**Background**

Drinks, feed and building-material plants send goods out on roller lines, and many still wrap each pallet by hand. They need an automatic pallet stretch wrapper that stands in the line and works unattended between reel changes. Plants buy it through line builders, and their own electricians look after it. It is a middle-priced machine, sold on running cost as much as on price.

The maker is a sheet-metal and welding shop that will build 120 a year. Its milling machine cannot take a welded frame wider than half a metre, and costly moulds would not pay back.

**Goals**

- Wrap loads of up to 3000 kg on pallets of up to 1200 x 1200 mm, up to 2200 mm high with the pallet.
- Wrap 30 loads an hour. Take each in at one end, send it on at the other, and hold one waiting pallet at the infeed.
- Stretch the film to at least 2.5 times its length.
- Start, cut and lay down the film without an operator. The tail must end on the load.
- Last for a million usual loads of 1000 kg, plus 10,000 at full weight.

**Constraints**

- The conveyors before and after carry at 450 mm above the floor and run at 12 m/min.
- Room, with all moving parts: 4.5 m along the line, 3.6 m across it, 3.6 m high. The floor is flat concrete, without a pit.
- No single lift at installation may exceed 1500 kg.
- Supply: 230 V single phase, 3 kW, and air at 6 bar.
- Film reels are 500 mm wide and 250 mm across, with a 76 mm core, and weigh 15 kg.
- Loads withstand a sideways push of a quarter of their weight.
- The hall is dry but dusty.
- The buyer fences the area. An emergency stop must cut drive power and air, and any part that comes down on a person must stop.

---

**Turn the load or turn the film?**

A film arm circling a still load needs a gantry over a 2.2 m stack. A turntable needs only a mast beside the line, but it pushes the load outward. At 15 rpm (1.57 rad/s) the corner of a 1200 mm pallet, 0.85 m out, sees 1.57² x 0.85 = 2.1 m/s², or 0.21 g. The loads withstand 0.25 g, so I choose the turntable.

It has to fit under rollers at 450 mm without a pit. A centre pivot with castors would be low, but it needs a flat track nearly 2 m across, which this shop cannot machine. One bought four-point slewing ring with a 560 mm race takes both weight and tilt. The worst tilt comes as a full pallet leaves the last infeed roller: its centre is then about 0.63 m from the axis, so 29.4 kN x 0.63 m = 18.5 kN m. The base has feet 1150 mm in front of the axis and 680 mm behind it, so the load's centre stays inside them.

The ring's seats are also too large for the mill. They are gauged after welding, and the ring is bedded on steel-filled epoxy before its bolts are tightened.

The ring has 112 teeth of module 6 and the pinion 24. A 1.1 kW worm gearmotor gives 70 rpm and 124 N m, hence 15 rpm and about 560 N m at the table after losses. Load and deck have an inertia of roughly 960 kg m², so the start takes 960 x 1.57 / 560 = 2.7 s. A spring brake holds the table while pallets roll across.

**Carrying the ends of the deck**

Two 80 x 100 x 10 tubes in S355 cross the ring, 417 mm apart. The deck is 1630 mm long, so its ends overhang. I don't want the open side channels to carry that alone, so two lines of 20 x 100 plate run along the flow and bear the end beams. With the pallet's centre at 630 mm, an end beam takes about 21 kN, or 10.7 kN per plate. Over 0.58 m that is 6.2 kN m, and divided by 33.3 cm³ it gives 186 MPa. This is an upper bound, because the deck flange supports the plates closer in. I estimate that the deck's end sinks 3.6 mm, to be measured.

**Rollers, and the gap that a turning deck leaves**

Ten rollers lie under a full pallet, so each carries 2.94 kN. An 89 x 2.5 stainless tube loaded wholly at mid-span sees 2.94 kN x 1.45 m / 4 = 1.07 kN m, or 75 MPa. Each roller runs on two sealed 6004 bearings round a fixed 21 mm axle, ground to 20 mm at its ends.

One long chain over all the rollers would touch only a few teeth on each. Short 10B loops from roller to roller wrap half of each sprocket. A pitch of 7.5 links with 13 teeth makes loops of exactly 28 links. Each section has a 0.55 kW gearmotor with 115 N m at 43 rpm, which gives 12 m/min. At the roller's surface that is 2.6 kN, 9% of the load's weight.

The deck's corners sweep a radius of 1163 mm, so the infeed's last roller must stand back. The jump from deck to infeed would be 456 mm between axes. Two joining rollers at each end, 1200 and 800 mm between their side plates, stay inside the sweep and cut the jump to 218 mm. Power and air for the deck's rollers and film clamp pass through a slip ring with an air union.

**Mast and film**

A separate cabinet would cost floor space and cable, so the electrics sit in the mast, behind a 5 mm partition. The lift runs on the partition's front, with its gearmotor behind. Folded 3 mm walls and screwed covers close the box. The inverters' fans draw the hall's dusty air in through vents in the rear cover, so a filter mat is stuck behind each group of slots.

A 0.37 kW brake gearmotor drives an 08B chain: 80 N m over a 34.6 mm sprocket radius is 2.3 kN. Carriage, trolley and reel weigh about 125 kg by estimate, or 1.2 kN. The carriage's centre lies some 0.44 m in front of four acetal sliders spaced 340 mm apart in height. Each loaded slider takes about 0.8 kN, near 0.3 MPa. Welding leaves the gap between the guides uncertain, so shims under the sliders set the play.

A simple brake on the reel would pull the film against the load and could not stretch it evenly. Two geared rubber rollers stretch it inside the carriage: 78 to 26 teeth is threefold. The fast roller can deliver 1.76 m/s, and the load's corner asks for 1.33. The 23 N m motor can pull 23 / (0.04 x 2) = 290 N between the rollers. A sprung dancer sets the speed.

**Holding, cutting and wiping**

Two rubber-edged jaws fold into a housing on the deck. A 32 mm cylinder on each pulls it shut with 415 N x 24.5 mm = 10 N m, about 44 N of pinch at the film. A 40 mm cylinder swings the cutting arm through 60°, with at least 750 N x 41 mm = 31 N m on the outward stroke. I prefer a hot wire to a blade, as it needs no sharpening. It is bare from 601 to 1254 mm above the floor, and the web spans 610 to 1110 mm if the carriage stops 80 mm above its lowest point for the cut. A rubber pad follows the wire.

**Making and assembling 120 a year**

Frames are sawn tube and laser-cut plate, welded and powder-coated. Covers are folded sheet. The mast's side panels and light band are vacuum-formed, since their moulds are cheap. Gears are hobbed. Motors, bearings, cylinders and most controls are catalogue parts that a plant electrician can replace.

The base goes onto its feet first, then the table drive, ring and slip ring, then the deck with its rollers. The mast is bolted down, the guides are gauged, and the trolley goes in from the top. The carriage is built on the trolley's neck from its bottom plate upward. Post, arm and infeed come last. Cables run through bushed holes in the beam, and a hanging loop feeds the carriage. In the mast's foot they pass through a rubber sheet with a 12 mm hole for each, and the fitter packs putty round them there and in the holes of the partition and the mast's top. The pinion lifts out past the deck flange, and the cabinet opens from the rear.

**Check against the brief**

Three changes named below are not yet in the model: its pad still lands beyond the tail's end, its plate under the carriage still sits higher than the reel cover's edge, stops short of the reel and trips late at its edges, and its cabinet still has two open slits above the plinth. It also lacks an infeed sensor, a weaker table brake, a catch for the carriage and a wired lock on the arm.

- **3000 kg, 1200 x 1200 mm:** met for the deck's static strength: 186 MPa at most, and 20 mm S235 yields at 225 MPa. The ring's rated tilt must still be checked against 18.5 kN m. The rollers are 1400 mm long.
- **2200 mm high:** met. The film reaches from 80 to 2530 mm above the rollers.
- **30 an hour:** met by calculation. Lift up and down 48 s, four extra turns 16 s, ramps 6 s, transfer 10 s, clamp and cut 8 s: 88 s, or about 40 an hour. To be confirmed in running.
- **In at one end, out at the other, one waiting place:** met for room, as the infeed is 1795 mm long. It has no pallet sensor of its own, so nothing shows that a waiting pallet has stopped clear of the turning deck: holding one stays open until a photocell is added at the infeed's end.
- **Stretch of 2.5:** met by the gearing, at 3. The pull that the buyer's film needs is to be tested.
- **Tail on the load:** missed for now. The pad lands beyond the tail's end, so the tail relies on the film's cling. The pad must press on the tail itself, so its place on the arm has to be worked out anew before release. The jaws hold only the lowest 80 mm or so of the web, and the roping wheel must be down for the cut. Their hold at the start isn't shown: 44 N of pinch grips with 88 N at a friction of 1, and the dancer allows a pull of 125 N. The first turn's pull must be worked out.
- **Life:** to be tested. I estimate 1.5 million usual pallets at the welds between rails and beams, but only 60,000 at 3000 kg. The brief's mix uses 0.67 + 0.17 = 0.84 of that. A plant that ships only full-weight loads would wear the deck out early.
- **Conveyor height and speed:** met, 450 mm and 12 m/min.
- **Room:** met, 4.01 m along, 3.31 m across and 3.25 m high, with the table's sweep and the carriage's door open.
- **Lifts:** met by estimate. The wrapper is 1100 kg and the separate infeed 300 kg.
- **Supply:** met for power if the controller never drives the conveyors while wrapping. Table, lift and film motors give 1.84 kW, about 2.5 kW drawn. Small inverters take their current in peaks, so whether the 16 A breaker holds is to be tested. Air is 6 bar.
- **Reels:** met. The 76 mm core slips over a 75 mm tube, the 500 mm width has 660 mm between the plates, and a 250 mm reel clears the mast by at least 40 mm.
- **Sideways push:** met in normal running, 0.22 g with the ramp included. An emergency stop brakes harder, above all with a light load. At the drive's peak of 1000 N m, the deck with 1000 kg on it (480 kg m²) slows at 2.1 rad/s² and the corner sees 0.28 g: missed there. A weaker brake must be worked out, then tested.
- **Dust:** ring and bearings are sealed. Open vents and cable holes would let dust into the cabinet, so the vents have filter mats, and the holes are sealed round their cables. Two slits, up to about 11 mm wide, are still open where the plinth's rear corners stand out past the cabinet cover; foam strips must close them before release. How much dust still gets in is to be tested, and whether the inverters stay cool behind the mats is to be measured.
- **Stops:** the safety relay drops both contactors and vents the air. A plate under the carriage trips after 2 mm, if it rises level, and has 7.6 mm left, 93 ms at 82 mm/s. Touched at one edge, it tilts and trips later. Whether the brake stops in time is to be tested. The reel cover's lower edge hangs 20 mm below the plate, the plate's screw heads 7 mm, and the reel juts out some 50 mm beyond the plate's edge, so a hand under one of them alone doesn't trip it: missed there. Before release the plate must become the lowest part of the carriage, reach out past reel and cover, and trip as early at its edges as in the middle; its sensors and its clearance from the film have to be worked out. Nothing catches the carriage if its one chain breaks, so a catch on the guides must be added too. Only the controller keeps the arm clear of the turning load and the jaws; the arm's home switch must also lock table and jaws by wire.
- **Price and running cost:** not costed.

design.py (build123d, millimetres) builds the pieces and their assembly, and ends with product, the parts list, where each made piece names the folder of its shop programs. Its other words: bodies: what moves as one, the first standing still; joins: how the copies of a body hold; joints: a tree, each at 0 in the pose drawn; stops: copies that meet at the end of a range; loops: pins that close a linkage; couples: gears, screws, belts and cables; springs: their two ends; cables: drawn only; order: each copy with the way it comes from, and how far; show: about six seconds of the product at work; bends: pressed aside as the other moves; carries: the load of its use; yearly: how many are made in a year; spec: the ratings, loads, sizes and flows of such a product; drives: what moves each axis; tools: tool points with their payload. Part 1 of 6:

FILE: design.py
"""In-line turntable pallet stretch wrapper with a roller deck, a film clamp, a cutting arm and one line conveyor.

The table's axis is the origin. The mast stands toward +x, the line conveyor toward -y.
"""
import math
from collections import defaultdict
from itertools import cycle

from build123d import *


def polar(radius, angle, x=0, y=0):
    return x + radius * math.cos(math.radians(angle)), y + radius * math.sin(math.radians(angle))


def corners(dx, dy, x=0, y=0):
    return [(x - dx, y - dy), (x + dx, y - dy), (x + dx, y + dy), (x - dx, y + dy)]


# Standard fasteners. Screws on shafts, rollers, gearmotors, pivots and the carriage go in with thread locker
PITCH = {3: 0.5, 4: 0.7, 5: 0.8, 6: 1, 8: 1.25, 10: 1.5, 12: 1.75, 20: 2.5}
CLEAR = {3: 3.4, 4: 4.5, 5: 5.5, 6: 6.6, 8: 9, 10: 11, 12: 13.5, 20: 22}
HEX_HEAD = {6: (10, 4), 8: (13, 5.3), 10: (16, 6.4), 12: (18, 7.5)}  # ISO 4017: across flats, height
CAP_HEAD = {3: (5.5, 2.5), 4: (7, 3), 5: (8.5, 4), 6: (10, 5), 8: (13, 6), 10: (16, 8), 12: (18, 10)}  # ISO 4762: diameter, key
BUTTON_HEAD = {3: (5.7, 1.65, 2), 4: (7.6, 2.2, 2.5), 5: (9.5, 2.75, 3), 6: (10.5, 3.3, 4), 8: (14, 4.4, 5)}  # ISO 7380: diameter, height, key
NUT = {4: (7, 3.2, 2.2), 5: (8, 4.7, 2.7), 8: (13, 6.8, 4), 10: (16, 8.4, 5), 20: (30, 18, 10)}  # ISO 4032 and 4035: across flats, height, thin height
WASHER = {6: (6.4, 12, 1.6), 8: (8.4, 16, 1.6)}  # ISO 7089
DRIVE_BORE, GEAR_BORE, GEAR_KEY_L = 25, 16, 20  # the gearmotors' shafts, and the film gears'
KEY = {DRIVE_BORE: (8, 7, 4, 3.3), GEAR_BORE: (5, 5, 3, 2.3)}  # DIN 6885 by shaft: width, height, depth in the shaft, depth in the hub
BEARING = {6004: (20, 27, 42, 12), 6001: (12, 17.1, 28, 8)}  # bore, over the inner ring, outside, width
LEAD_IN = 0.5  # chamfer on bores and shaft ends
EDGE_BREAK = 0.3  # on cut edges that a hand meets: brushed at the bench before folding and coating, where the piece is not tumbled
SEAT_GRIP, SHAFT_GRIP, BUSH_GRIP = 0.02, 0.01, 0.04  # interference of an outer ring (N7), an inner ring (k5) and a bush or spring pin
UP, DOWN, RIGHT, LEFT, BACK, FRONT = (0, 0, 1), (0, 0, -1), (1, 0, 0), (-1, 0, 0), (0, 1, 0), (0, -1, 0)
ON_BASE, ON_TOP = (Align.CENTER, Align.CENTER, Align.MIN), (Align.CENTER, Align.CENTER, Align.MAX)

# Rollers and their chains
CONVEYING_HEIGHT = 450
ROLLER_D, ROLLER_WALL, ROLLER_L = 89, 2.5, 1400
ROLLER_BORE = ROLLER_D - 2 * ROLLER_WALL
ROLLER_Z = CONVEYING_HEIGHT - ROLLER_D / 2
ROLLERS = 14  # on the line conveyor, and on the deck
CHAIN_10B = (15.875, 10.16, 9.65, 19.6, 14.7, 13)  # ISO 606: pitch, roller, inner width, width, plate height; teeth of its sprockets
ROLLER_PITCH = 7.5 * CHAIN_10B[0]
DRIVE_SPAN = 13.5 * CHAIN_10B[0]  # gearmotor to first roller
ROW_X = (-724, -750)  # inner and outer chain row
ROW_GAP = ROW_X[0] - ROW_X[1]
SPROCKET_NECK, HEAD_BORE, HEAD_SPIGOT, HEAD_RIM, SPROCKET_RIM = 47, 32, 14, 3, 6
AXLE_D, AXLE_BAR, AXLE_LEAD_IN, AXLE_SCREW, SLEEVE_D, SLEEVE_BORE = 20, 21, 0.3, 10, 25, 20.2  # the lead-in is filed on
BEARING_IN, END_FLOAT = 8, 1  # from the axle's end; the screws clamp the axle, and the sleeves leave the bearings free
SLEEVE_L, AXLE_SEAT = BEARING_IN - END_FLOAT, BEARING_IN + BEARING[6004][3]
WEB_LEFT, WEB_RIGHT = -770, 710  # inner faces of the side rails
RAIL_T, RAIL_H, RAIL_FLANGE, RAIL_Z = 5, 145, 55, 335
RAIL_TOP = RAIL_Z + RAIL_H
COVER_T, COVER_X, COVER_LIP, COVER_SCREW_X, COVER_SCREW_END = 2, (-830, -700), 16, -803, 150
GUIDE = (50, 30, 2)
KEY_L = 25

# Conveyor gearmotors
GEARMOTOR_X, GEARMOTOR_Z, GEARMOTOR_FOOT, GEARMOTOR_FOOT_T = -680, 255, 80, 14
GEARBOX_L, GEARMOTOR_D, GEARMOTOR_L = 180, 144, 320
GEARMOTOR_BOLTS_MID = 85
GEARMOTOR_BOLTS = corners(76, 65, 0, GEARMOTOR_BOLTS_MID)  # across, along the shaft
SPROCKET_L = 30
GEARMOTOR_BACK = math.sqrt(DRIVE_SPAN ** 2 - (ROLLER_Z - GEARMOTOR_Z) ** 2)  # behind the first roller
DRIVE_SLOPE = math.degrees(math.atan2(GEARMOTOR_Z - ROLLER_Z, GEARMOTOR_BACK))
DRIVE_PHASE = (DRIVE_SLOPE * CHAIN_10B[5] / 360) % 1
GEARMOTOR_COLLAR = GEARMOTOR_X - ROW_X[1] - SPROCKET_L + 4.5
MOTOR_PLATE, MOTOR_PLATE_SEAT, TENSION_SLOT = (190, 640, 8), 194, 12  # the gearmotor's axis lies MOTOR_PLATE_SEAT from its end

# Line conveyor
LINE_LAST = -1230
LINE_Y = [LINE_LAST - ROLLER_PITCH * k for k in range(ROLLERS)][::-1]
LINE_FRONT, LINE_BACK, LINE_GUIDE_FRONT = -2835, -1040, -2600
LINE_L = LINE_BACK - LINE_FRONT
LEG, LEG_X, LEG_Y, LEG_Z = (50, 50, 3), 740, (-2810, -2220, -1300), 87  # the top ties lie between rollers
TOP_TIE = (40, 25, 2.5)
LOW_TIE_Z = GEARMOTOR_Z - GEARMOTOR_FOOT - MOTOR_PLATE[2] - LEG[1] / 2
FOOT_PAD, FOOT_D, FOOT_THREAD, FOOT_BELL, FOOT_H = (50, 12), 80, 20, 24, 130

# Base frame
BASE_TUBE, BASE_Z, BASE_HALF, OUTRIGGER_END = (50, 100, 4), 50, 260, 620
BASE_TOP = BASE_Z + BASE_TUBE[1]
BASE_FRONT, BASE_BACK, BASE_FOOT_END, BASE_FOOT_Y = -1190, 720, 40, -580
RING_PLATE_T, RING_PLATE_HALF, RING_PLATE_BACK, CENTRE_HOLE = 15, 300, 478, 40
RING_Z = BASE_TOP + RING_PLATE_T

# Base beam
BEAM_TUBE, BEAM_TOP, BEAM_FRONT, BEAM_BACK, BEAM_END = (120, 60, 4), 120, BASE_FRONT, -480, 1900
BEAM_START, BEAM_Y = BASE_HALF + BASE_TUBE[0] / 2, (BEAM_FRONT + BEAM_BACK) / 2
BEAM_GAP = BEAM_BACK - BEAM_FRONT - 2 * BEAM_TUBE[0]
BEAM_PLATE_X, BEAM_PLATE_T, BEAM_COVER_T, BEAM_TIE_X, BEAM_SCREW_Y = 1190, 12, 3, (380, 1100), 190
END_CHANNEL, END_CHANNEL_Y, END_FOOT_END, TALL_FOOT_H = (190, 65, 6), (-1295, -375), 50, 195
CABLE_HOLE, SHORT_BUSH, CABLE_WAYS, CABLE_Z = 25, 6, (-80, -40, 0, 40, 80), 92  # through the beam, about its middle

# Slewing ring and table drive
# Both seats are gauged after welding; the ring is bedded flat on a skim of steel-filled epoxy, which sets before its bolts are tightened
TABLE_MODULE, RING_TEETH, PINION_TEETH, TABLE_BACKLASH = 6, 112, 24, 0.3
RING_BORE, RING_RACE, RING_BOSS, RING_H, RING_STEP, RING_FACE = 480, 560, 645, 55, 9, 40
INNER_BOLTS = [polar(257.5, 15 + 30 * k) for k in range(12)]
OUTER_BOLTS = [polar(305, 30 * k) for k in range(12)]
PINION_Y, PINION_Z, PINION_FACE = TABLE_MODULE * (RING_TEETH + PINION_TEETH) / 2, RING_Z + 6, 44
TABLE_WORM = (63, 105, 0, 160, 290)  # centres, width, output flange; the motor's diameter and length
TABLE_WORM_BOLTS = [polar(47.5, 45 + 90 * k) for k in range(4)]
END_WASHER = (38, 9, 3)
SLIP_RING_BOLTS, SLIP_RING_H, TORQUE_ANGLE, TORQUE_HOLES, TORQUE_ARM = [polar(64, 60 + 90 * k) for k in range(4)], 135, 15, (68, 315), (30, 5)
SENSOR, SENSOR_HOLES = (40, 26, 12), ((-10, 0), (10, 0))
HOME_AT, HOME_STAND, HOME_FLAG = (-410, -BASE_HALF), (50, 60, 4), (60, 100, 8)

# Deck
DECK_Y = [ROLLER_PITCH * (k - (ROLLERS - 1) / 2) for k in range(ROLLERS)]
DECK_HALF = 815
DECK_BEAM, DECK_BEAM_Y, END_BEAM = (80, 100, 10), 208.5, (50, 100, 6)
END_BEAM_Y = DECK_HALF - END_BEAM[0] / 2
GIRDER_X, GIRDER_T, GIRDER_LAND = 120, 20, 4  # two girders bear the end beams, overhung, while a pallet rolls on or off
GIRDER_WAY, GIRDER_RELIEF = 36, (120, 10, 8)  # the cables' hole, and the gap over the torque arm: length, height, radius
DECK_Z = RAIL_Z - DECK_BEAM[1]
DECK_LEFT, DECK_RIGHT = WEB_LEFT - RAIL_FLANGE, WEB_RIGHT + RAIL_FLANGE
DECK_FLANGE = (656, 550, 15)  # the pinion lifts out past it
MIDDLE_X, MIDDLE_HALF = -240, 37  # the joining rollers' sprockets
JOINING_HALF, CHEEK_T, CHEEK_EYE = (600, 400), 8, 30  # between the cheeks of the long and the short joining roller
JOINING_Y = [DECK_Y[-1] + ROLLER_PITCH * k for k in (1, 2)]
JOINING_END = [half - BEARING_IN - HEAD_RIM + 1 for half in JOINING_HALF]
PHOTOCELL, PHOTOCELL_Y = (46, 32, 20), -130
DECK_VALVE_X, VALVE, VALVE_HOLES = 560, (110, 36, 34), ((-42, 0), (42, 0))

# Air cylinders and their pins
JAW_BORE, ARM_BORE, CYLINDER_STROKE, CYLINDER_SHUT, CYLINDER_EYE, CYLINDER_PORTS = 32, 40, 50, 200, 14, (22, 122)
CAP_WALL, THROTTLE_H = 3, 8
ROD_THREAD = (152, 172)
PIN_D, PIN_LENGTHS, PIN_THREAD_L, PIN_PLAY, SPACER = 10, (16, 20, 35), 13, 0.2, (16, 10.2)
LEVER_T, LEVER_BUSH = 12, (16, 22, 3)  # the bush: outside, flange, flange's thickness
EYE_Z = PIN_LENGTHS[2] - PIN_PLAY / 2 - CYLINDER_EYE / 2  # above the plate that carries the pins
CRANK_TRAVEL = CYLINDER_STROKE - 1

# Film clamp
HOUSING = [(DECK_RIGHT + 1, RAIL_TOP), (988, RAIL_TOP), (1014, 305), (1006, 285), (DECK_RIGHT + 1, 285)]
HOUSING_HALF, HOUSING_T, HOUSING_END_T, HOUSING_TAB, HOUSING_TAB_Z, HOUSING_SCREW_Y = 330, 2, 5, 45, (350, 465), 357
HOUSING_SCREW_Z = (375, 440)
JAW_AT, JAW_LEAN, JAW_L, JAW_Y, JAW_W, JAW_RUBBER, JAW_HUB = (923, 435), 20, 275, 40, 18, 6, 17
JAW_SLOT, JAW_RUBBER_FROM = (906, 24, 322), 40  # the slot: x, width, half length
JAW_ANCHOR = (JAW_Y + CRANK_TRAVEL / 2 + CYLINDER_SHUT + 0.5, -CRANK_TRAVEL / 2)
CLAMP_PLATE, CLAMP_PLATE_T, CLAMP_SCREWS = (-60, 20), 10, (-45, 5)
CLAMP_PLATE_Z = -LEVER_T / 2 - LEVER_BUSH[2]

# Mast: x and y from its centre
MAST_X, MAST_Y = 1770, -765
MAST_HALF, MAST_FRONT, FACET_X, FACET_Y, SKIN_T, SKIN_RETURN = 296, -275, 142, -220, 1.5, -172  # MAST_HALF: over the walls
PLINTH_TOP, PLINTH_FLAT, PLINTH_FACET_Y, PLINTH_T = 600, 182, -224, 2
SKIN_TOP, SLOT_HALF, SLOT_TOP, SLOT_LIP = 3200, 38, 3138, 20
SKIN_X = MAST_HALF + SKIN_T
FACET_ANGLE = math.degrees(math.atan2(FACET_Y - MAST_FRONT, SKIN_X - FACET_X))
FACET_L = math.hypot(FACET_Y - MAST_FRONT, SKIN_X - FACET_X)
SKIN_PITCH, SKIN_SEAM = 867, 0.3  # the front skins are folded in three lengths that butt, as long as the side panels
SKIN_Z = [PLINTH_TOP + SKIN_PITCH * tier for tier in range(3)]
SKIN_SCREW_Y, SKIN_SCREW_Z = -185, [low + z for low in SKIN_Z for z in (80, SKIN_PITCH - 80)]  # under the side panels
PLINTH_SCREW_Y, PLINTH_SCREW_Z = 60, (190, 540)
MAST_FOOT_T, MAST_TOP_T, WALL_T, WALL_FRONT, WALL_FLANGE, WALL_REAR_FLANGE = 10, 5, 3, -205, 25, 42
WALL_Z, WALL_TOP = BEAM_TOP + MAST_FOOT_T, SKIN_TOP - MAST_TOP_T
MAST_BOLTS, MAST_CABLE_WAY = corners(160, 160, -70, -40), (150, 110, -120, 40)
MAST_CABLES = [(x, y) for y in (0, 24, 48, 72) for x in (-178, -156, -134)][:10]  # where each cable passes the mast's foot
MAST_SEAL, MAST_SEAL_HOLE = (170, 130, 5), 12  # putty is packed round the cables in it, and in the bushes of partition and top
PARTITION_Y, PARTITION_FLANGE, PARTITION_T = -38, 30, 5  # its front face; it carries the whole lift
LIFT_GUIDE, LIFT_GUIDE_X, LIFT_GUIDE_Z = (70, 40, 4), 150, (590, 3060)
REAR_SPLIT, REAR_SCREW_S, REAR_SCREW_END = 2050, 22, 70  # rear covers
VENT_Z, FILTER_MAT = (PLINTH_TOP + 300, REAR_SPLIT - 150), (220, 120, 5)  # the cabinet cover's vents, and the mats behind them
PANEL, PANEL_T, PANEL_BEVEL, PANEL_R, PANEL_TRIM = (430, 860, 40), 2.7, (26, 13), 14, 1.2
PANEL_RECESS, PANEL_RECESS_BEVEL, PANEL_SCREWS, STANDOFF_L = (300, 730), 12, corners(105, 320), 20
RIM_GAP = 0.4  # side panels and light band sit on their standoffs, their trimmed rims just clear
PANEL_Z = [low + SKIN_PITCH / 2 for low in SKIN_Z]
BAND_H, BAND_T, BAND_DRAFT, BAND_R, CAP_T, CAP_SCREWS = 42.7, 2.7, 4, 60, 2, corners(190, 150)
SCREEN, SCREEN_CUT, SCREEN_Z, SCREEN_SCREWS = (134, 214, 30), (122, 186), 1690, corners(48, 101)
BUTTON_HOLE, STOP_Z, START_Z, REAR_STOP_Z, MAIN_SWITCH_Z = 22.3, 1494, 1412, 1400, 1600

# Lift
LIFT_RANGE = (-150, 1800)
CHAIN_08B = (12.7, 8.51, 7.75, 17, 11.8, 17)
LIFT_Z, LIFT_SPAN, LIFT_CHAIN_Y = 335, 218.5 * CHAIN_08B[0], -76
LIFT_WORM, LIFT_WORM_BOLTS, LIFT_SPROCKET_L = (50, 92, 44, 138, 290), corners(41, 41), 28
LIFT_COLLAR = PARTITION_Y + PARTITION_T - LIFT_CHAIN_Y - LIFT_SPROCKET_L + 3.6
IDLER_BLOCK, IDLER_SCREW_X, IDLER_SLOT, IDLER_HUB, JACK_X = (90, 60, 28), 30, 24, 20, 14
TROLLEY_Z, TROLLEY_H, TROLLEY_HALF, TROLLEY_Y, TROLLEY_T = 790, 420, 105, (-120, -50), 6
SLIDER_H, SLIDER_PLAY, SLIDER_BEVEL, SLIDER_GRIP, SLIDER_SCREWS = 80, (0.5, 0.8), 4, 26, (-22, 22)
SLIDER_Y = PARTITION_Y - LIFT_GUIDE[0] / 2
# The guides are gauged once they are welded in, and shims under the sliders are added or left out for 1 to 2 of play between them
SHIM_T, SHIMS, SHIM_W = 1, 3, 36  # under each slider, with the guides at their nominal places
SHIM_PACK = SHIMS * SHIM_T
NECK_T, NECK_H, NECK_FRONT, NECK_SCREWS, NECK_Z = 20, 340, -285, (-135, -45, 45, 135), TROLLEY_Z + TROLLEY_H / 2
ANCHOR, ANCHOR_SCREWS, KEEPER_T = (50, 90), corners(17, 30), 8  # the two blocks on either side of the chain
CHAIN_PIN_HOLE = 4.5  # two extended pins of the chain hang the trolley by these holes; the chain is drawn without them
LIMIT_FLAG, LIMIT_GAP = (40, 60, 4), 4
LIMIT_X, LIMIT_Z = -72, (TROLLEY_Z + LIFT_RANGE[0] + 30, TROLLEY_Z + TROLLEY_H + LIFT_RANGE[1] - 30)
BUFFER_SEAT, BUFFER_BOLTS = (40, 50, 90), (42, 72)  # a block: width, reach, height; its bolts, from the buffer's foot
BUFFER, BUFFER_AT = (40, 40), (-88, PARTITION_Y - BUFFER_SEAT[1] / 2)  # close to the partition; it meets the trolley's side and its flag
BUFFER_Z = TROLLEY_Z + LIFT_RANGE[0] - BUFFER[1], TROLLEY_Z + TROLLEY_H + LIFT_RANGE[1] + BUFFER[1]
LOOP_WAY, SCREEN_WAY, LIMIT_WAY_X, LIGHT_WAY = (215, 2020, 70), (255, 1560, 36), -35, (0, 100)  # cable holes: x, z, diameter

# Electrics behind the partition, x and z from the middle of the mounting plate
GEAR_PLATE, GEAR_PLATE_X, GEAR_PLATE_Z, GEAR_PLATE_SCREWS = (440, 1000, 2), -25, 1450, corners(200, 470)
INVERTER, INVERTER_HOLES = (68, 142, 128), ((0, -76), (0, 76))
INVERTERS = [(80 * k, -330) for k in range(-2, 3)]
DIN_RAIL, DIN_RAIL_ROWS, DIN_RAIL_HOLES = (400, 35, 7.5), (-70, 170), ((-185, 0), (185, 0))
DUCT, DUCT_ROWS, DUCT_HOLES = (400, 40, 60), (-190, 50, 290), ((-150, 0), (150, 0))
RAIL_UNITS = {"Main breaker": (36, 82, 70), "Contactor": (45, 78, 86), "Safety relay": (23, 100, 114), "Power supply": (63, 125, 113), "PLC": (150, 100, 75), "Terminal row": (124, 48, 47)}
RAIL_ROWS = (("Main breaker", "Contactor", "Contactor", "Safety relay", "Terminal row"), ("Power supply", "PLC", "Terminal row"))
TRANSFORMER, TRANSFORMER_AT, TRANSFORMER_HOLES = (84, 76, 70), (-110, 385), ((-52, 0), (52, 0))
BOARD, BOARD_AT, BOARD_HOLES, BOARD_STANDOFF, BOARD_CORNER, BOARD_TERMINALS = (110, 72, 1.6), (80, 385), corners(50, 31), 10, 3, (-36, 0, 36)
VALVES, VALVES_AT, VALVES_HOLES = (130, 90, 70), (170, 760), ((-77, 0), (77, 0))
REGULATOR, REGULATOR_AT, REGULATOR_HOLES = (80, 160, 60), (190, 420), ((-52, 0), (52, 0))
EARTH_AT, COVER_EARTH_AT = (-60, 900), (-100, 1050)  # the studs on the partition and on the cabinet's cover
INLETS, INLET_Z = (-60, 60), 220  # mains and air, in the rear plinth cover

# Carriage: x and y from the front of the neck; u runs along the door from its near corner, v inward
DOOR_CORNER, DOOR_ANGLE, DOOR_W, DOOR_RETURN, DOOR_T, DOOR_GAP = (-150, -460), 26, 405, 108, 1.5, 2
FLOOR_Z, CARRIAGE_H, CARRIAGE_T = 599, 660, 8  # the top of the bottom plate, and the room above it
ROOF_Z = FLOOR_Z + CARRIAGE_H
ROOF_TOP = ROOF_Z + CARRIAGE_T
BACK_PLATE, BACK_PLATE_SCREWS, PLATE_BACK, GUARD_V, GUARD_T, GUARD_LAP = (140, 12), (-45, 45), 3, 28, 2, 25
BACK_WAY_Z = NECK_Z + NECK_H / 2 + 30  # the cables pass over the neck
WING = [(-378, -345), (-385, -440), (-345, -478), (-240, -478)]  # the plates behind the orange cover
PILLAR_D, PILLAR_UV, KNUCKLE = 20, ((25, 30), (388, 16.5)), (30, 20.3, 40)  # the second pillar is the door's hinge pin
WINDOW, WINDOW_AT, PANE, PANE_SCREWS = (164, 443, 22), (210, 913), (212, 480, 3), corners(95, 140)
HANDLE_D, HANDLE_R, HANDLE_U, HANDLE_Z, HANDLE_SPAN = 6, 10, 200, (1162, 1248), (44, 160, 100, 28)  # from the middle: end, corner, peak, valley
KNOB_AT, CATCH_U = (92, 753), 80
HOOD_H, HOOD_T, HOOD_POST_D, HOOD_POST_UV = 115, 1.5, 14, ((70, 70), (255, 18), (370, 185))
SHIELD, SHIELD_Z, SHIELD_T, SHIELD_WAIST, SHIELD_STEP = [(-409, -440), (-351, -490), (-176, -490)], (555, 1346), 2, -236, (1037, 1087)
SHIELD_TAB, SHIELD_SCREWS = (80, 28, 4), ((-320, -469), (-270, -469))
SAFETY_T, SAFETY_PINS, SAFETY_SENSOR = 2, ((-300, -270), (60, -70), (120, -300)), (-60, -230)  # the sensor lies amid the pins
SAFETY_REACH = 4  # the sensor stands so far under the bottom plate, and trips when the safety plate has risen 2
SAFETY_TRAVEL = PIN_LENGTHS[0] - SAFETY_T - BUTTON_HEAD[8][1]

# Film path
FILM_MODULE, LARGE_TEETH, SMALL_TEETH, FILM_BACKLASH, GEAR_FACE, GEAR_L, GEAR_HUB = 2, 78, 26, 0.15, 16, 25, 40
SLOW_UV, MOTOR_BEARING = (309, 95), 97  # the motor's direction from the slow roller, from u
FAST_UV = (SLOW_UV[0] - FILM_MODULE * (LARGE_TEETH + SMALL_TEETH) / 2, SLOW_UV[1])
FILM_MOTOR_UV = polar(FILM_MODULE * LARGE_TEETH, MOTOR_BEARING, *SLOW_UV)
GEAR_Z, GEAR_WASHER, FILM_MOTOR_BOLTS = 1304, (24, 6.6, 3), [polar(57.5, 45 + 90 * k) for k in range(4)]
FILM_MOTOR_D, FILM_MOTOR_L, FILM_GEARBOX_L = 138, 230, 120
STRETCH_D, CORE_D, CORE_WALL, CORE_Z, STRETCH_BAR, JOURNAL_D, DISC_T = 80, 70, 3, (660, 1200), 25, 20, 8
JOURNAL_IN, JOURNAL_Z = 100, FLOOR_Z + 2  # how far a journal reaches into the core; the foot of the lower one
CORE_SEAT = 65  # bored for the discs, so that the roller runs true
STRETCH_BORE = CORE_D + 0.1  # the rubber is bonded to the core
UNIT_BOLTS, UNIT_FLANGE, UNIT_H, UNIT_RING = 45, 12, 33.3, 30  # flange bearing UCFL204
IDLER_UV, EXIT_AT, IDLER_D, IDLER_BORE, IDLER_L, IDLER_AXLE, IDLER_BAR = (165, 30), (-355, -420), 36, 26, 560, 12, 14
IDLER_SLEEVE, IDLER_Z = (16, 13), FLOOR_Z + (CARRIAGE_H - IDLER_L) / 2
DANCER_AT, DANCER_ARM, DANCER_ANGLE, DANCER_SWING, DANCER_T = (-315, -335), 67, 15, 25, 8
PIVOT_D, PIVOT_BUSH, PIVOT_BUSH_L = 16, (22, 28, 3), 12
DANCER_PLAY, CROSS_PIN = 0.5, (3, 30)
CAM_Z = ROOF_Z - PIVOT_BUSH[2] + PIVOT_BUSH_L
DANCER_ARM_Z = FLOOR_Z + PIVOT_BUSH[2], ROOF_Z - PIVOT_BUSH[2] - DANCER_T - DANCER_PLAY
CAM_TAIL, CAM_HALF, CAM_STOP = 55, 8, 36
SPRING_L, SPRING_FREE, SPRING_D, SPRING_WIRE, SPRING_COILS = 80, 72, 16, 2.2, 20  # 36 to 143 N, for 24 to 125 N in the film
DANCER_SENSOR_AT, SENSOR_WAY, SENSOR_HOLE, SENSOR_HUB_AT = (-270, -335), (-215, -322), 16, (0, -70)
HEIGHT_CELL_AT, HEIGHT_CELL_TURN = (-300, -428), -35  # it looks at the load
ROPING_AT, ROPING_PROFILE, ROPING_L, ROPING_STROKE, ROPING_SLIDE = (-359, -365), 27, 330, 200, (14, 70)
ROPING_Z, ROPING_D, ROPING_GROOVE = 655, 36, (5, 4)
REEL_AT, REEL, REEL_Z, SPINDLE_D, REEL_TUBE, REEL_SEAT = (-230, -155), (250, 76, 500), 680, 25, (75, 69, 420), (130, 20)
REEL_COLLAR, REEL_CONE_H, REEL_PLUG = (34, 26), 40, (70, 25)
FILM_T, FILM_TIP, FILM_TIP_Z = 0.3, (-920, 1020), 665

# Post and cutting arm
POST_X, POST_Y, POST_LEAN, POST_FOOT, POST_TUBE, POST_SLEEVE, POST_SLEEVE_L = 1296, -625, 6.4, (150, 12), (60, 60, 3), (70, 70, 4.8), 220
POST_SLEEVE_PLAY = POST_SLEEVE[1] - 2 * POST_SLEEVE[2] - POST_TUBE[1]  # the sleeve slips over the tube and is welded lying on its front face
POST_BOLTS = [(POST_X + x, POST_Y + y) for y in (-55, 12) for x in (-58, 58)]
POST_CABLE_AT, POST_CABLE_HOLE, POST_OUTLET = (POST_X, POST_Y - 5), 25, 540
POST_Z, PLATFORM_Z, PLATFORM_T = BEAM_TOP + POST_FOOT[1], 855, 10
POST_L = (PLATFORM_Z - PLATFORM_T - POST_Z) / math.cos(math.radians(POST_LEAN))
POST_TOP_X = POST_X - POST_L * math.sin(math.radians(POST_LEAN))
GUSSET = (150, 56, 130, 5)  # top, foot, height, thickness
# The table turns anticlockwise and stops with the film across the clamp. The head swings in between clamp and load:
# the hot wire leads and parts the whole web, down into the height of the jaws, and the pad behind it is meant to wipe the tail to the load.
# Table and jaws move only while the arm is at home.
ARM_X, ARM_ANGLE, ARM_RANGE, ARM_L, ARM_TUBE, ARM_Z = 1280, 110, (-10, 50), 860, (40, 60, 2.5), 123  # ARM_Z: above the platform
ARM_MID = ARM_ANGLE + sum(ARM_RANGE) / 2
ARM_CRANK = CRANK_TRAVEL  # the chord of 60 degrees equals the radius
ARM_AIM = ARM_MID - 3  # the cylinder's direction, turned away from the film
ARM_ANCHOR = polar(CYLINDER_SHUT + CYLINDER_STROKE / 2, ARM_AIM, *polar(ARM_CRANK * math.cos(math.radians(30)), ARM_MID + 90))
ANCHOR_BOSS = (20, PIN_LENGTHS[2] - PIN_LENGTHS[1])  # it lifts the anchor's pin to the level of the crank's
UPRIGHT_BACK, UPRIGHT_HALF, UPRIGHT_EDGE, UPRIGHT_H, UPRIGHT_T, APRON = 74, 75, 10, 229, 6, (-115, 40, 75)  # the apron: end, height there, height at its root; the film passes before it
HUB, ARM_PLAY, PIN_KEEPER, KEEPER_SCREW, CRANK_W = 40, 0.5, (24, 4), 36, 30
HEAD_TUBE, HEAD_Z, HEAD_PLATE, HEAD_SCREWS = (50, 50, 4), (690, 1310), (120, 6), (-46, 46)
NUT_BAR, NUT_BAR_END = (8, 20), 10  # inside the head, for its screws
HEAD_L = HEAD_Z[1] - HEAD_Z[0]
BRACKET_T, BRACKET_LEG, BRACKET_SCREWS, WIRE_AT, WIRE_EYE = 4, 72, (24, 56), (-45, 148), 10
TONGUE_ROOT, TONGUE_STEP, WIRE_DROP = 60, 84, 110  # the lower bracket steps down behind the film
WIRE_D, INSULATOR, WIRE_SPRING = 0.56, (16, 25), (7, 35)
PAD, PAD_Z, PAD_STEP = (105, 25), (745, 1295), (110, 10)

# The load
PALLET, PALLET_BOARD, PALLET_STRINGER = (1140, 1200, 100), 16, 38
CARTON = (PALLET[0] / 5, PALLET[1] / 2, 556)
ORANGE_CARTONS = {(1, 0), (2, 1), (3, 1), (4, 1)}  # column, layer


def facing(way, points):
    """Places at the points, with their z along way."""
    return [Plane(Vector(p), z_dir=way).location for p in points]


def level(z, points):
    return [(x, y, z) for x, y in points]


def drill(d, depth, places):
    """Holes in the piece that is being built, from each place along its -z."""
    with Locations(*places):
        Cylinder(d / 2, depth, align=ON_TOP, mode=Mode.SUBTRACT)


def tap_blind(d, depth, places):
    """Blind threads, with the tap drill's hole three pitches deeper."""
    drill(d, depth, places)
    drill(round(d - PITCH[d] + 0.01, 1), depth + 3 * PITCH[d], places)


def rod(d, z0, z1, x=0, y=0, mode=Mode.ADD):
    with Locations((x, y, min(z0, z1))):
        Cylinder(d / 2, abs(z1 - z0), align=ON_BASE, mode=mode)


def block(xs, ys, zs, mode=Mode.ADD):
    with Locations((sum(xs) / 2, sum(ys) / 2, sum(zs) / 2)):
        Box(abs(xs[1] - xs[0]), abs(ys[1] - ys[0]), abs(zs[1] - zs[0]), mode=mode)


def outline(points, radius=0, plane=Plane.XY):
    """A sketch through the points, its corners rounded."""
    with BuildSketch(plane) as sketch:
        turning = sum(a[0] * b[1] - b[0] * a[1] for a, b in zip(points, [*points[1:], points[0]]))
        Polygon(*(points if turning > 0 else points[::-1]), align=None)
        if radius:
            fillet(sketch.vertices(), radius)
    return sketch.sketch


def half_section(points):
    """A sketch through (radius, z) points, to be revolved about z."""
    return outline(points, plane=Plane.XZ)


def bend_radius(t):
    return t if t < 6 else 8


def offset_path(points, by):
    """The open path moved to its left."""
    ways = [(Vector(b) - Vector(a)).normalized() for a, b in zip(points, points[1:])]
    lefts = [Vector(-w.Y, w.X) for w in ways]
    return [Vector(p) + (a + b) * (by / (1 + a.dot(b))) for p, a, b in zip(points, [lefts[0], *lefts], [*lefts, lefts[-1]])]


def inset(points, by):
    """The closed, anticlockwise outline moved inward."""
    return [(p.X, p.Y) for p in offset_path([points[-1], *points, points[0]], by)[1:-1]]


def folded(points, t, plane=Plane.XY):
    """The section of a folded sheet: the points run along one face, and the metal lies to their left."""
    near, far = [Vector(p) for p in points], offset_path(points, t)
    with BuildSketch(plane) as sketch:
        Polygon(*[(p.X, p.Y) for p in near + far[::-1]], align=None)
        for k in range(1, len(points) - 1):
            turns_left = (near[k] - near[k - 1]).cross(near[k + 1] - near[k]).Z > 0
            for corner, outside in ((near[k], turns_left), (far[k], not turns_left)):
                fillet(sketch.vertices().sort_by_distance(corner)[0], bend_radius(t) + t * outside)
    return sketch.sketch


def break_edges(piece, size):
    """Breaks the cut edges of the sheet or tube that is being built, all but those of its small holes. With size 0 it stays as it is cut."""
    if size:
        normals = defaultdict(list)
        for face in piece.faces():
            for edge in face.edges():
                normals[edge].append(face.normal_at(edge @ 0.5))
        sharp = [edge for edge, beside in normals.items() if beside[0].dot(beside[-1]) < 0.5]
        chamfer([edge for edge in sharp if edge.length > (120 if edge.is_closed else 15)], size)


def box_section(size, plane=Plane.XY):
    """A cold-formed hollow section: width, height, wall."""
    w, h, wall = size
    with BuildSketch(plane) as sketch:
        RectangleRounded(w, h, 2 * wall)
        RectangleRounded(w - 2 * wall, h - 2 * wall, wall, mode=Mode.SUBTRACT)
    return sketch.sketch


def box_tube(size, length, edge=0):
    """A sawn length of hollow section along z."""
    with BuildPart() as tube:
        extrude(box_section(size), length, dir=UP)
        break_edges(tube, edge)
    return tube.part


def round_tube(d, bore, length):
    with BuildPart() as tube:
        with BuildSketch():
            Circle(d / 2)
            Circle(bore / 2, mode=Mode.SUBTRACT)
        extrude(amount=length)
    return tube.part


def seated_tube(d, bore, length, seat, depth):
    """A tube along z, with a seat bored in each end."""
    end = [(bore / 2, depth), (seat / 2, depth), (seat / 2, LEAD_IN), (seat / 2 + LEAD_IN, 0), (d / 2, 0)]
    with BuildPart() as tube:
        revolve(half_section(end + [(r, length - z) for r, z in end[::-1]]), Axis.Z)
    return tube.part


def tapped_bar(d, length, thread, depth):
    """A round bar along z, tapped at both ends."""
    with BuildPart() as bar:
        rod(d, 0, length)
        tap_blind(thread, depth, facing(UP, [(0, 0, length)]) + facing(DOWN, [(0, 0, 0)]))
    return bar.part


def axle(d, bar, length, seat, thread=0, depth=0, lead_in=LEAD_IN):
    """A bar along z, turned down to d at both ends; the bearings stop on its shoulders."""
    r = (d + SHAFT_GRIP) / 2
    end = [(0, 0), (r - lead_in, 0), (r, lead_in), (r, seat), (bar / 2, seat)]
    with BuildPart() as shaft:
        revolve(half_section(end + [(x, length - z) for x, z in end[::-1]]), Axis.Z)
        if thread:
            tap_blind(thread, depth, facing(UP, [(0, 0, length)]) + facing(DOWN, [(0, 0, 0)]))
    return shaft.part


def hexagon(across_flats, z=0):
    with BuildSketch(Plane.XY.offset(z)) as sketch:
        RegularPolygon(across_flats / 2, 6, major_radius=False)
    return sketch.sketch


def gear_outline(module, teeth, backlash, z=0):
    """Involute teeth of 20 degrees, a tooth on +x."""
    pitch = module * teeth / 2
    base, tip, root = pitch * math.cos(math.radians(20)), pitch + module, pitch - 1.25 * module
    involute = lambda r: math.degrees(math.tan(a := math.acos(min(base / r, 1))) - a)
    half = lambda r: 90 / teeth - math.degrees(backlash / 2 / pitch) + involute(pitch) - involute(r)
    start = max(base, root)
    radii = [start + (tip - start) * (k / 5) ** 1.5 for k in range(6)]
    rising, falling = ([polar(r, side * half(r)) for r in radii] for side in (-1, 1))
    after, round_off = 360 / teeth - half(start), min(0.47 * module, start - root - 0.02) * (base > root)  # the hob's tip rounds the root
    floor = [polar(root, angle + side * math.degrees(round_off / root)) for angle, side in ((half(start), 1), (after, -1))]
    with BuildLine() as tooth:
        for flank in (rising, falling):
            Spline(*flank) if teeth < 30 else ThreePointArc(flank[0], flank[3], flank[-1])
        Line(rising[-1], falling[-1])
        Line(*floor)
        for angle, end in zip((half(start), after), floor) if round_off else ():
            Line(polar(start, angle), polar(root + round_off, angle))
            TangentArc(polar(root + round_off, angle), end, tangent=polar(-1, angle))
    with BuildSketch(Plane.XY.offset(z)) as sketch:
        make_face([edge.rotate(Axis.Z, 360 * k / teeth) for k in range(teeth) for edge in tooth.edges()])
    return sketch.sketch


def keyway(d, z0, z1):
    """A keyway on +x in the hub that is being built."""
    width, _, _, deep = KEY[d]
    block((0, d / 2 + deep), (-width / 2, width / 2), (z0, z1), Mode.SUBTRACT)


def key_seat(d, length, z):
    """The sketch of a key's seat on the +x side of a shaft along z, to be cut outward."""
    with BuildSketch(Plane((d / 2 - KEY[d][2], 0, z), x_dir=UP, z_dir=RIGHT)) as sketch:
        SlotOverall(length, KEY[d][0])
    return sketch.sketch


# ---------------------------------------------------------------- Standard parts

def shank(d, length):
    return half_section([(0, 0), (d / 2, 0), (d / 2, 0.6 - length), (d / 2 - 0.6, -length), (0, -length)])


def make_hex_bolt(d, length):
    with BuildPart() as bolt:
        revolve(shank(d, length), Axis.Z)
        extrude(hexagon(HEX_HEAD[d][0]), HEX_HEAD[d][1])
    return bolt.part


def make_cap_screw(d, length):
    head, key = CAP_HEAD[d]
    with BuildPart() as screw:
        revolve(shank(d, length), Axis.Z)
        rod(head, 0, d)
        extrude(hexagon(key, d), -0.55 * d, mode=Mode.SUBTRACT)
    return screw.part


def make_button_screw(d, length):
    head, height, key = BUTTON_HEAD[d]
    with BuildPart() as screw:
        revolve(shank(d, length), Axis.Z)
        revolve(half_section([(0, 0), (head / 2, 0), (head / 2, 0.15 * height), (0.4 * head, 0.65 * height), (0.22 * head, height), (0, height)]), Axis.Z)
        extrude(hexagon(key, height), -0.55 * height, mode=Mode.SUBTRACT)
    return screw.part


def make_set_screw(d, length):
    with BuildPart() as screw:
        revolve(shank(d, length), Axis.Z)
        extrude(hexagon(d / 2), -d / 3, mode=Mode.SUBTRACT)
    return screw.part


def make_nut(d, thin=False):
    height = NUT[d][1 + thin]
    with BuildPart() as nut:
        extrude(hexagon(NUT[d][0]), height)
        rod(d, 0, height, mode=Mode.SUBTRACT)
    return nut.part


def make_washer(d):
    return round_tube(WASHER[d][1], WASHER[d][0], WASHER[d][2])


def make_inner_ring(number):
    bore, split, _, width = BEARING[number]
    return round_tube(split, bore, width)


def make_outer_ring(number):
    _, split, outside, width = BEARING[number]
    return round_tube(outside, split, width)


def make_key(d, length):
    """It lies in its seat on the +x side of a shaft along z."""
    with BuildPart() as key:
        extrude(key_seat(d, length, 0), KEY[d][1])
    return key.part


def make_cable_bush(hole, length):
    """The flange lies on z = 0, the barrel toward -z."""
    with BuildPart() as bush:
        rod(hole + 5, 0, 2)
        rod(hole + BUSH_GRIP, -length, 0)
        rod(hole - 3, -length, 2, mode=Mode.SUBTRACT)
    return bush.part


def make_spring_pin(d, length):
    with BuildPart() as pin:
        rod(d + BUSH_GRIP, -length / 2, length / 2)
        rod(0.6 * d, -length, length, mode=Mode.SUBTRACT)
    return pin.part


def induction_motor(at, d, length):
    """Adds a finned motor with its fan cowl along the z of the place, the terminal box on -x."""
    with Locations(at):
        rod(d - 10, 0, 14)
        rod(d - 26, 14, 0.68 * length)
        with Locations((0, 0, 18)), PolarLocations(d / 2 - 9, 18):
            Box(16, 3, 0.68 * length - 22, align=ON_BASE)
        rod(d, 0.68 * length, length - 14)
        with Locations((0, 0, length - 14)):
            Cone(d / 2, d / 2 - 14, 14, align=ON_BASE)
        block((-d / 2 - 38, 20 - d / 2), (-45, 45), (0.42 * length - 48, 0.42 * length + 48))


def motor_entry(at, d, length, side):
    """The cable entry on that side of the terminal box of induction_motor; z points out of it."""
    centre, half = Vector(-d / 2 - 20, 0, 0.42 * length), (18, 45, 48)
    return at * facing(side, [centre + Vector(*(h * s for h, s in zip(half, side)))])[0]


def output_shaft(d, collar, seat, key_length, thread=0):
    """A gearbox's output shaft toward -z: a collar, then the keyed seat."""
    with BuildPart() as shaft:
        rod(d + 5, -collar, 30)
        rod(d, -collar - seat, -collar)
        extrude(key_seat(d, key_length, -collar - seat / 2), d, mode=Mode.SUBTRACT)
        if thread:
            tap_blind(thread, 2 * thread, facing(DOWN, [(0, 0, -collar - seat)]))
    return shaft.part


# ---------------------------------------------------------------- Rollers, chains and the line conveyor

def pitch_radius(chain):
    return chain[0] / 2 / math.sin(math.pi / chain[5])


def sprocket_teeth(chain, z):
    """The sketch of a sprocket, a tooth gap on +y."""
    pitch, roller, *_, teeth = chain
    radius, seat = pitch_radius(chain), 0.52 * roller
    with BuildSketch(Plane.XY.offset(z)) as sketch:
        Circle(radius + 0.24 * pitch)
        with PolarLocations(radius, teeth, 90):
            Circle(seat, mode=Mode.SUBTRACT)
            flank = polar(seat, 120)
            Polygon((flank[0], -flank[1]), polar(roller, -30, flank[0], -flank[1]), polar(roller, 30, *flank), flank, align=None, mode=Mode.SUBTRACT)
    return sketch.sketch


def chain_loop(chain, span, phase=0):
    """A closed chain round two equal sprockets, at the origin and at x = span; its plates are drawn as bands."""
    pitch, roller, inner, width, plate, teeth = chain
    radius, run = pitch_radius(chain), span / pitch
    pins = []
    for s in (k + phase for k in range(round(2 * run + teeth))):
        back, s = divmod(s, run + teeth / 2)
        x, y = (s * pitch, radius) if s < run else polar(radius, 90 - (s - run) * 360 / teeth, span)
        pins.append((span - x, -y) if back else (x, y))
    with BuildPart() as loop:
        with BuildSketch(Plane.XY.offset(inner / 2), Plane.XY.offset(-width / 2)):
            with Locations((span / 2, 0)):
                SlotCenterToCenter(span, 2 * radius + plate)
                SlotCenterToCenter(span, 2 * radius - plate, mode=Mode.SUBTRACT)
        extrude(amount=(width - inner) / 2)
        with Locations(*pins):
            Cylinder(roller / 2, inner)
    return loop.part


def make_roller_chain():
    return chain_loop(CHAIN_10B, ROLLER_PITCH)


def make_drive_chain():
    return chain_loop(CHAIN_10B, DRIVE_SPAN, DRIVE_PHASE)


def make_roller_tube():
    return round_tube(ROLLER_D, ROLLER_BORE, ROLLER_L)


def make_sprocket_head():
    """The weld-in double sprocket; z = 0 is the tube's end, and the tube lies toward +z."""
    rows, seat = [x + ROLLER_L / 2 for x in ROW_X], WEB_LEFT + BEARING_IN + ROLLER_L / 2
    with BuildPart() as head:
        rod(SPROCKET_NECK, seat - 1, 0)
        rod(ROLLER_D, -SPROCKET_RIM, 0)
        rod(ROLLER_BORE - 0.2, 0, HEAD_SPIGOT / 2)
        for z in rows:
            extrude(sprocket_teeth(CHAIN_10B, z), 4.5, both=True)
        rod(HEAD_BORE, seat, HEAD_SPIGOT, mode=Mode.SUBTRACT)
        rod(BEARING[6004][2] - SEAT_GRIP, seat - 1, seat + BEARING[6004][3], mode=Mode.SUBTRACT)
    return head.part


def make_plain_head():
    """The bearing housing at a roller's other end; z = 0 is the tube's end, and the tube lies toward -z."""
    seat, spigot, floor = (BEARING[6004][2] - SEAT_GRIP) / 2, ROLLER_BORE / 2 - 0.1, HEAD_RIM - 1 - BEARING[6004][3]
    with BuildPart() as head:
        revolve(half_section([(seat + LEAD_IN, HEAD_RIM), (ROLLER_D / 2 - LEAD_IN, HEAD_RIM), (ROLLER_D / 2, HEAD_RIM - LEAD_IN), (ROLLER_D / 2, 0), (spigot, 0),
                              (spigot, 1 - HEAD_SPIGOT), (spigot - 1, -HEAD_SPIGOT), (HEAD_BORE / 2, -HEAD_SPIGOT), (HEAD_BORE / 2, floor), (seat, floor), (seat, HEAD_RIM - LEAD_IN)]), Axis.Z)
    return head.part


def roller_axle(length):
    return axle(AXLE_D, AXLE_BAR, length, AXLE_SEAT, AXLE_SCREW, 24, AXLE_LEAD_IN)


def make_roller_axle():
    return roller_axle(WEB_RIGHT - WEB_LEFT)


def make_axle_sleeve():
    return round_tube(SLEEVE_D, SLEEVE_BORE, SLEEVE_L)


def side_rail(length, axles, side, edge, cover_screws=()):
    """A channel along y from 0, its web's inner face on x = 0, open toward side."""
    with BuildPart() as rail:
        section = [(side * RAIL_FLANGE, RAIL_H), (0, RAIL_H), (0, 0), (side * RAIL_FLANGE, 0)]
        extrude(folded(section[::side], RAIL_T, Plane.XZ), length, dir=BACK)
        break_edges(rail, edge)
        drill(CLEAR[AXLE_SCREW], RAIL_T, facing((-side, 0, 0), [(0, y, ROLLER_Z - RAIL_Z) for y in axles]))
        if cover_screws:
            drill(6, RAIL_T, level(RAIL_H, [(COVER_SCREW_X - WEB_LEFT, y) for y in cover_screws]))
    return rail.part


def cover_screws(length):
    return COVER_SCREW_END, length / 2, length - COVER_SCREW_END


def chain_cover(length, edge):
    """It lies on the left rail, along y from 0; x = 0 is the line of its screws."""
    left, right = (x - COVER_SCREW_X for x in COVER_X)
    with BuildPart() as cover:
        extrude(folded([(right, -COVER_LIP), (right, COVER_T), (left, COVER_T), (left, -COVER_LIP)], COVER_T, Plane.XZ), length, dir=BACK)
        drill(CLEAR[6], COVER_T, [(0, y, COVER_T) for y in cover_screws(length)])
        break_edges(cover, edge)
    return cover.part


def make_line_chain_rail(edge=EDGE_BREAK):
    return side_rail(LINE_L, [y - LINE_FRONT for y in LINE_Y], -1, edge, cover_screws(LINE_L))


def make_line_plain_rail(edge=EDGE_BREAK):
    return side_rail(LINE_L, [y - LINE_FRONT for y in LINE_Y], 1, edge)


def make_line_cover(edge=EDGE_BREAK):
    return chain_cover(LINE_L, edge)


def make_line_guide():
    return box_tube(GUIDE, LINE_BACK - LINE_GUIDE_FRONT)


def make_guide_plug():
    w, h, wall = GUIDE
    with BuildPart() as plug:
        with BuildSketch():
            RectangleRounded(w, h, 2 * wall)
        extrude(amount=-3)
        extrude(box_section((w - 2 * wall + 0.08, h - 2 * wall + 0.08, 2)), 12)
    return plug.part


def make_leg():
    return box_tube(LEG, RAIL_Z - LEG_Z)


def make_top_tie():
    return box_tube(TOP_TIE, WEB_RIGHT - WEB_LEFT)


def make_low_tie():
    return box_tube(LEG, 2 * LEG_X - LEG[0])


def make_front_side_tie():
    return box_tube(LEG, LEG_Y[1] - LEG_Y[0] - LEG[1])


def make_rear_side_tie():
    return box_tube(LEG, LEG_Y[2] - LEG_Y[1] - LEG[1])


def make_foot_pad():
    side, t = FOOT_PAD
    with BuildPart() as pad:
        extrude(outline(corners(side / 2, side / 2), 6), t)
        drill(FOOT_THREAD, t, [(0, 0, t)])
    return pad.part


def make_foot(height):
    r = FOOT_D / 2
    with BuildPart() as foot:
        revolve(half_section([(0, 0), (r, 0), (r, 5), (r - 5, 13), (r - 16, 19), (13, FOOT_BELL), (FOOT_THREAD / 2, FOOT_BELL), (FOOT_THREAD / 2, height - 1), (FOOT_THREAD / 2 - 1, height), (0, height)]), Axis.Z)
    return foot.part


def make_motor_plate(edge=EDGE_BREAK):
    """The origin lies under the gearmotor's axis, amid its bolts. The slots set the chain's tension."""
    w, length, t = MOTOR_PLATE
    with BuildPart() as plate:
        with BuildSketch():
            with Locations((0, length / 2 - MOTOR_PLATE_SEAT)):
                RectangleRounded(w, length, 8)
            with Locations(*[(along - GEARMOTOR_BOLTS_MID, across) for across, along in GEARMOTOR_BOLTS]):
                SlotCenterToCenter(TENSION_SLOT, CLEAR[8], 90, mode=Mode.SUBTRACT)
        extrude(amount=t)
        break_edges(plate, edge)
    return plate.part


def make_conveyor_gearmotor():
    """The shaft points to -z, the feet to -y."""
    with BuildPart() as case:
        extrude(outline([(-60, 6 - GEARMOTOR_FOOT), (60, 6 - GEARMOTOR_FOOT), (60, 40), (35, 66), (-35, 66), (-60, 40)], 12), GEARBOX_L - 30)
        rod(110, GEARBOX_L - 30, GEARBOX_L)
        for z in sorted({along for _, along in GEARMOTOR_BOLTS}):
            block((-90, 90), (-GEARMOTOR_FOOT, GEARMOTOR_FOOT_T - GEARMOTOR_FOOT), (z - 18, z + 18))
        induction_motor(Pos(0, 0, GEARBOX_L), GEARMOTOR_D, GEARMOTOR_L)
        drill(CLEAR[8], GEARMOTOR_FOOT_T, facing(FRONT, [(x, -GEARMOTOR_FOOT, z) for x, z in GEARMOTOR_BOLTS]))
        rod(30.1, 0, 30.1, mode=Mode.SUBTRACT)
    return case.part


def make_conveyor_gearmotor_shaft():
    return output_shaft(DRIVE_BORE, GEARMOTOR_COLLAR, SPROCKET_L + 1, KEY_L)


def hub_sprocket(chain, length, width):
    """The teeth are centred on z = 0; the hub, with its set screw over the key, points to +z."""
    with BuildPart() as sprocket:
        extrude(sprocket_teeth(chain, 0), width / 2, both=True)
        rod(SPROCKET_NECK, 0, length - width / 2)
        rod(DRIVE_BORE, -length, length, mode=Mode.SUBTRACT)
        keyway(DRIVE_BORE, -length, length)
        drill(6, 10, facing(RIGHT, [(SPROCKET_NECK / 2, 0, length / 2)]))
    return sprocket.part


def make_drive_sprocket():
    return hub_sprocket(CHAIN_10B, SPROCKET_L, 9)

# ---------------------------------------------------------------- Base, beam and table drive

def make_base_runner():
    """Along z from the front; y points down. The feet's stems and the cables pass through it."""
    with BuildPart() as tube:
        extrude(box_section(BASE_TUBE), BASE_BACK - BASE_FRONT, dir=UP)
        drill(CLEAR[FOOT_THREAD], BASE_TUBE[2], facing(BACK, [(0, BASE_TUBE[1] / 2, y - BASE_FRONT) for y in runner_feet()]))
        drill(CABLE_HOLE, BASE_TUBE[0], facing(RIGHT, [(BASE_TUBE[0] / 2, BASE_Z + BASE_TUBE[1] / 2 - CABLE_Z, BEAM_Y + y - BASE_FRONT) for y in CABLE_WAYS]))
        break_edges(tube, EDGE_BREAK)
    return tube.part


def runner_feet():
    return BASE_FRONT + BASE_FOOT_END, BASE_FOOT_Y, BASE_BACK - BASE_FOOT_END


def make_base_tie():
    with BuildPart() as tube:
        extrude(box_section(BASE_TUBE), 2 * BASE_HALF - BASE_TUBE[0], dir=UP)
        drill(CABLE_HOLE, BASE_TUBE[0], facing(RIGHT, [(BASE_TUBE[0] / 2, CABLE_Z - BASE_Z - BASE_TUBE[1] / 2, BASE_HALF - BASE_TUBE[0] / 2 + x) for x in CABLE_WAYS]))
    return tube.part


def make_outrigger():
    length = OUTRIGGER_END - BEAM_START
    with BuildPart() as tube:
        extrude(box_section(BASE_TUBE), length, dir=UP)
        drill(CLEAR[FOOT_THREAD], BASE_TUBE[2], facing(FRONT, [(0, -BASE_TUBE[1] / 2, length - BASE_FOOT_END)]))
        break_edges(tube, EDGE_BREAK)
    return tube.part


def make_ring_plate(edge=EDGE_BREAK):
    half, t = RING_PLATE_HALF, RING_PLATE_T
    with BuildPart() as plate:
        extrude(outline([(-half, -half), (half, -half), (half, half), (110, RING_PLATE_BACK), (-110, RING_PLATE_BACK), (-half, half)], 20), t)
        drill(CENTRE_HOLE, t, [(0, 0, t), (0, PINION_Y, t)])
        drill(12, t, level(t, INNER_BOLTS))
        drill(6, t, level(t, SLIP_RING_BOLTS))
        drill(CLEAR[8], t, [(x, y + PINION_Y, t) for x, y in TABLE_WORM_BOLTS])
        break_edges(plate, edge)
    return plate.part


def make_beam_tube():
    return box_tube(BEAM_TUBE, BEAM_END - BEAM_START, EDGE_BREAK)


def make_beam_tie():
    """Along z toward the rear, y down."""
    with BuildPart() as tube:
        extrude(box_section(LEG), BEAM_GAP, dir=UP)
        drill(6, LEG[2], facing(FRONT, [(0, -LEG[1] / 2, BEAM_GAP / 2 + side * BEAM_SCREW_Y) for side in (-1, 1)]))
        drill(CABLE_HOLE, LEG[0], facing(RIGHT, [(LEG[0] / 2, 0, BEAM_GAP / 2 + y) for y in CABLE_WAYS]))
    return tube.part


def make_beam_plate(edge=EDGE_BREAK):
    """It carries the mast and the post; the origin lies under the mast's centre."""
    t = BEAM_PLATE_T
    with BuildPart() as plate:
        extrude(outline(corners((BEAM_END - BEAM_PLATE_X) / 2, BEAM_GAP / 2, (BEAM_END + BEAM_PLATE_X) / 2 - MAST_X, BEAM_Y - MAST_Y), 2), t)
        drill(12, t, level(t, MAST_BOLTS))
        drill(8, t, [(x - MAST_X, y - MAST_Y, t) for x, y in POST_BOLTS])
        drill(POST_CABLE_HOLE, t, [(POST_CABLE_AT[0] - MAST_X, POST_CABLE_AT[1] - MAST_Y, t)])
        extrude(mast_cable_way(), t, mode=Mode.SUBTRACT)
        break_edges(plate, edge)
    return plate.part


def make_beam_cover(edge=EDGE_BREAK):
    with BuildPart() as cover:
        extrude(outline(corners((BEAM_PLATE_X - BEAM_START) / 2 - 1, BEAM_GAP / 2 - 1, (BEAM_PLATE_X - BEAM_START) / 2), 4), BEAM_COVER_T)
        drill(CLEAR[6], BEAM_COVER_T, [(x - BEAM_START, side * BEAM_SCREW_Y, BEAM_COVER_T) for x in BEAM_TIE_X for side in (-1, 1)])
        break_edges(cover, edge)
    return cover.part


def make_end_channel(edge=EDGE_BREAK):
    (w, h, t), length = END_CHANNEL, END_CHANNEL_Y[1] - END_CHANNEL_Y[0]
    with BuildPart() as channel:
        extrude(folded([(w / 2, -h), (w / 2, 0), (-w / 2, 0), (-w / 2, -h)], t, Plane.XZ), length, dir=BACK)
        drill(CLEAR[FOOT_THREAD], t, [(0, END_FOOT_END, 0), (0, length - END_FOOT_END, 0)])
        break_edges(channel, edge)
    return channel.part


def worm_gearmotor(size, bolts):
    """The mounting face lies on z = 0, the shaft points to -z and the motor to +y."""
    centres, width, flange, motor_d, motor_l = size
    middle = flange + width / 2
    with BuildPart() as case:
        extrude(outline(corners(1.4 * centres, 1.1 * centres, 0.28 * centres), 14, Plane.XY.offset(flange + 6)), width - 12)
        rod(1.8 * centres, 0, flange + width)
        if flange:
            extrude(outline(corners(55, 55), 12), 12)
        with Locations(Pos(centres, 0, middle) * Rot(-90, 0, 0)):
            rod(1.1 * centres, -1.2 * centres, 1.3 * centres + 10)
        induction_motor(worm_motor_place(size), motor_d, motor_l)
        tap_blind(8, 12, facing(DOWN, level(0, bolts)))
        rod(30.1, 0, 30.1, mode=Mode.SUBTRACT)
    return case.part


def worm_motor_place(size):
    return Pos(size[0], 1.3 * size[0] + 8, size[2] + size[1] / 2) * Rot(-90, 0, 0)


def make_table_gearmotor():
    return worm_gearmotor(TABLE_WORM, TABLE_WORM_BOLTS)


def make_table_gearmotor_shaft():
    return output_shaft(DRIVE_BORE, PINION_Z - BASE_TOP, PINION_FACE - 0.5, 36, 8)


def make_pinion():
    with BuildPart() as pinion:
        extrude(gear_outline(TABLE_MODULE, PINION_TEETH, TABLE_BACKLASH), PINION_FACE)
        rod(DRIVE_BORE, 0, PINION_FACE, mode=Mode.SUBTRACT)
        chamfer([edge for edge in pinion.edges().filter_by(GeomType.CIRCLE) if edge.is_closed], LEAD_IN)
        keyway(DRIVE_BORE, 0, PINION_FACE)
    return pinion.part


def make_end_washer():
    return round_tube(*END_WASHER)


def make_slewing_inner_ring():
    with BuildPart() as ring:
        revolve(half_section([(RING_BORE / 2, 0), (RING_RACE / 2, 0), (RING_RACE / 2, RING_H - RING_STEP), (RING_BORE / 2, RING_H - RING_STEP)]), Axis.Z)
        drill(CLEAR[12], RING_H, level(RING_H, INNER_BOLTS))
    return ring.part


def make_slewing_gear_ring():
    with BuildPart() as ring:
        extrude(gear_outline(TABLE_MODULE, RING_TEETH, TABLE_BACKLASH, RING_STEP), RING_FACE)
        rod(RING_BOSS, RING_STEP, RING_H)
        rod(RING_RACE + 0.2, 0, RING_H, mode=Mode.SUBTRACT)
        drill(12, 24, level(RING_H, OUTER_BOLTS))
    return ring.part


def make_slip_ring_post():
    with BuildPart() as post:
        rod(148, 0, 10)
        rod(48, 10, SLIP_RING_H)
        rod(36, 0, SLIP_RING_H - 10, mode=Mode.SUBTRACT)
        drill(CLEAR[6], 10, level(10, SLIP_RING_BOLTS))
    return post.part
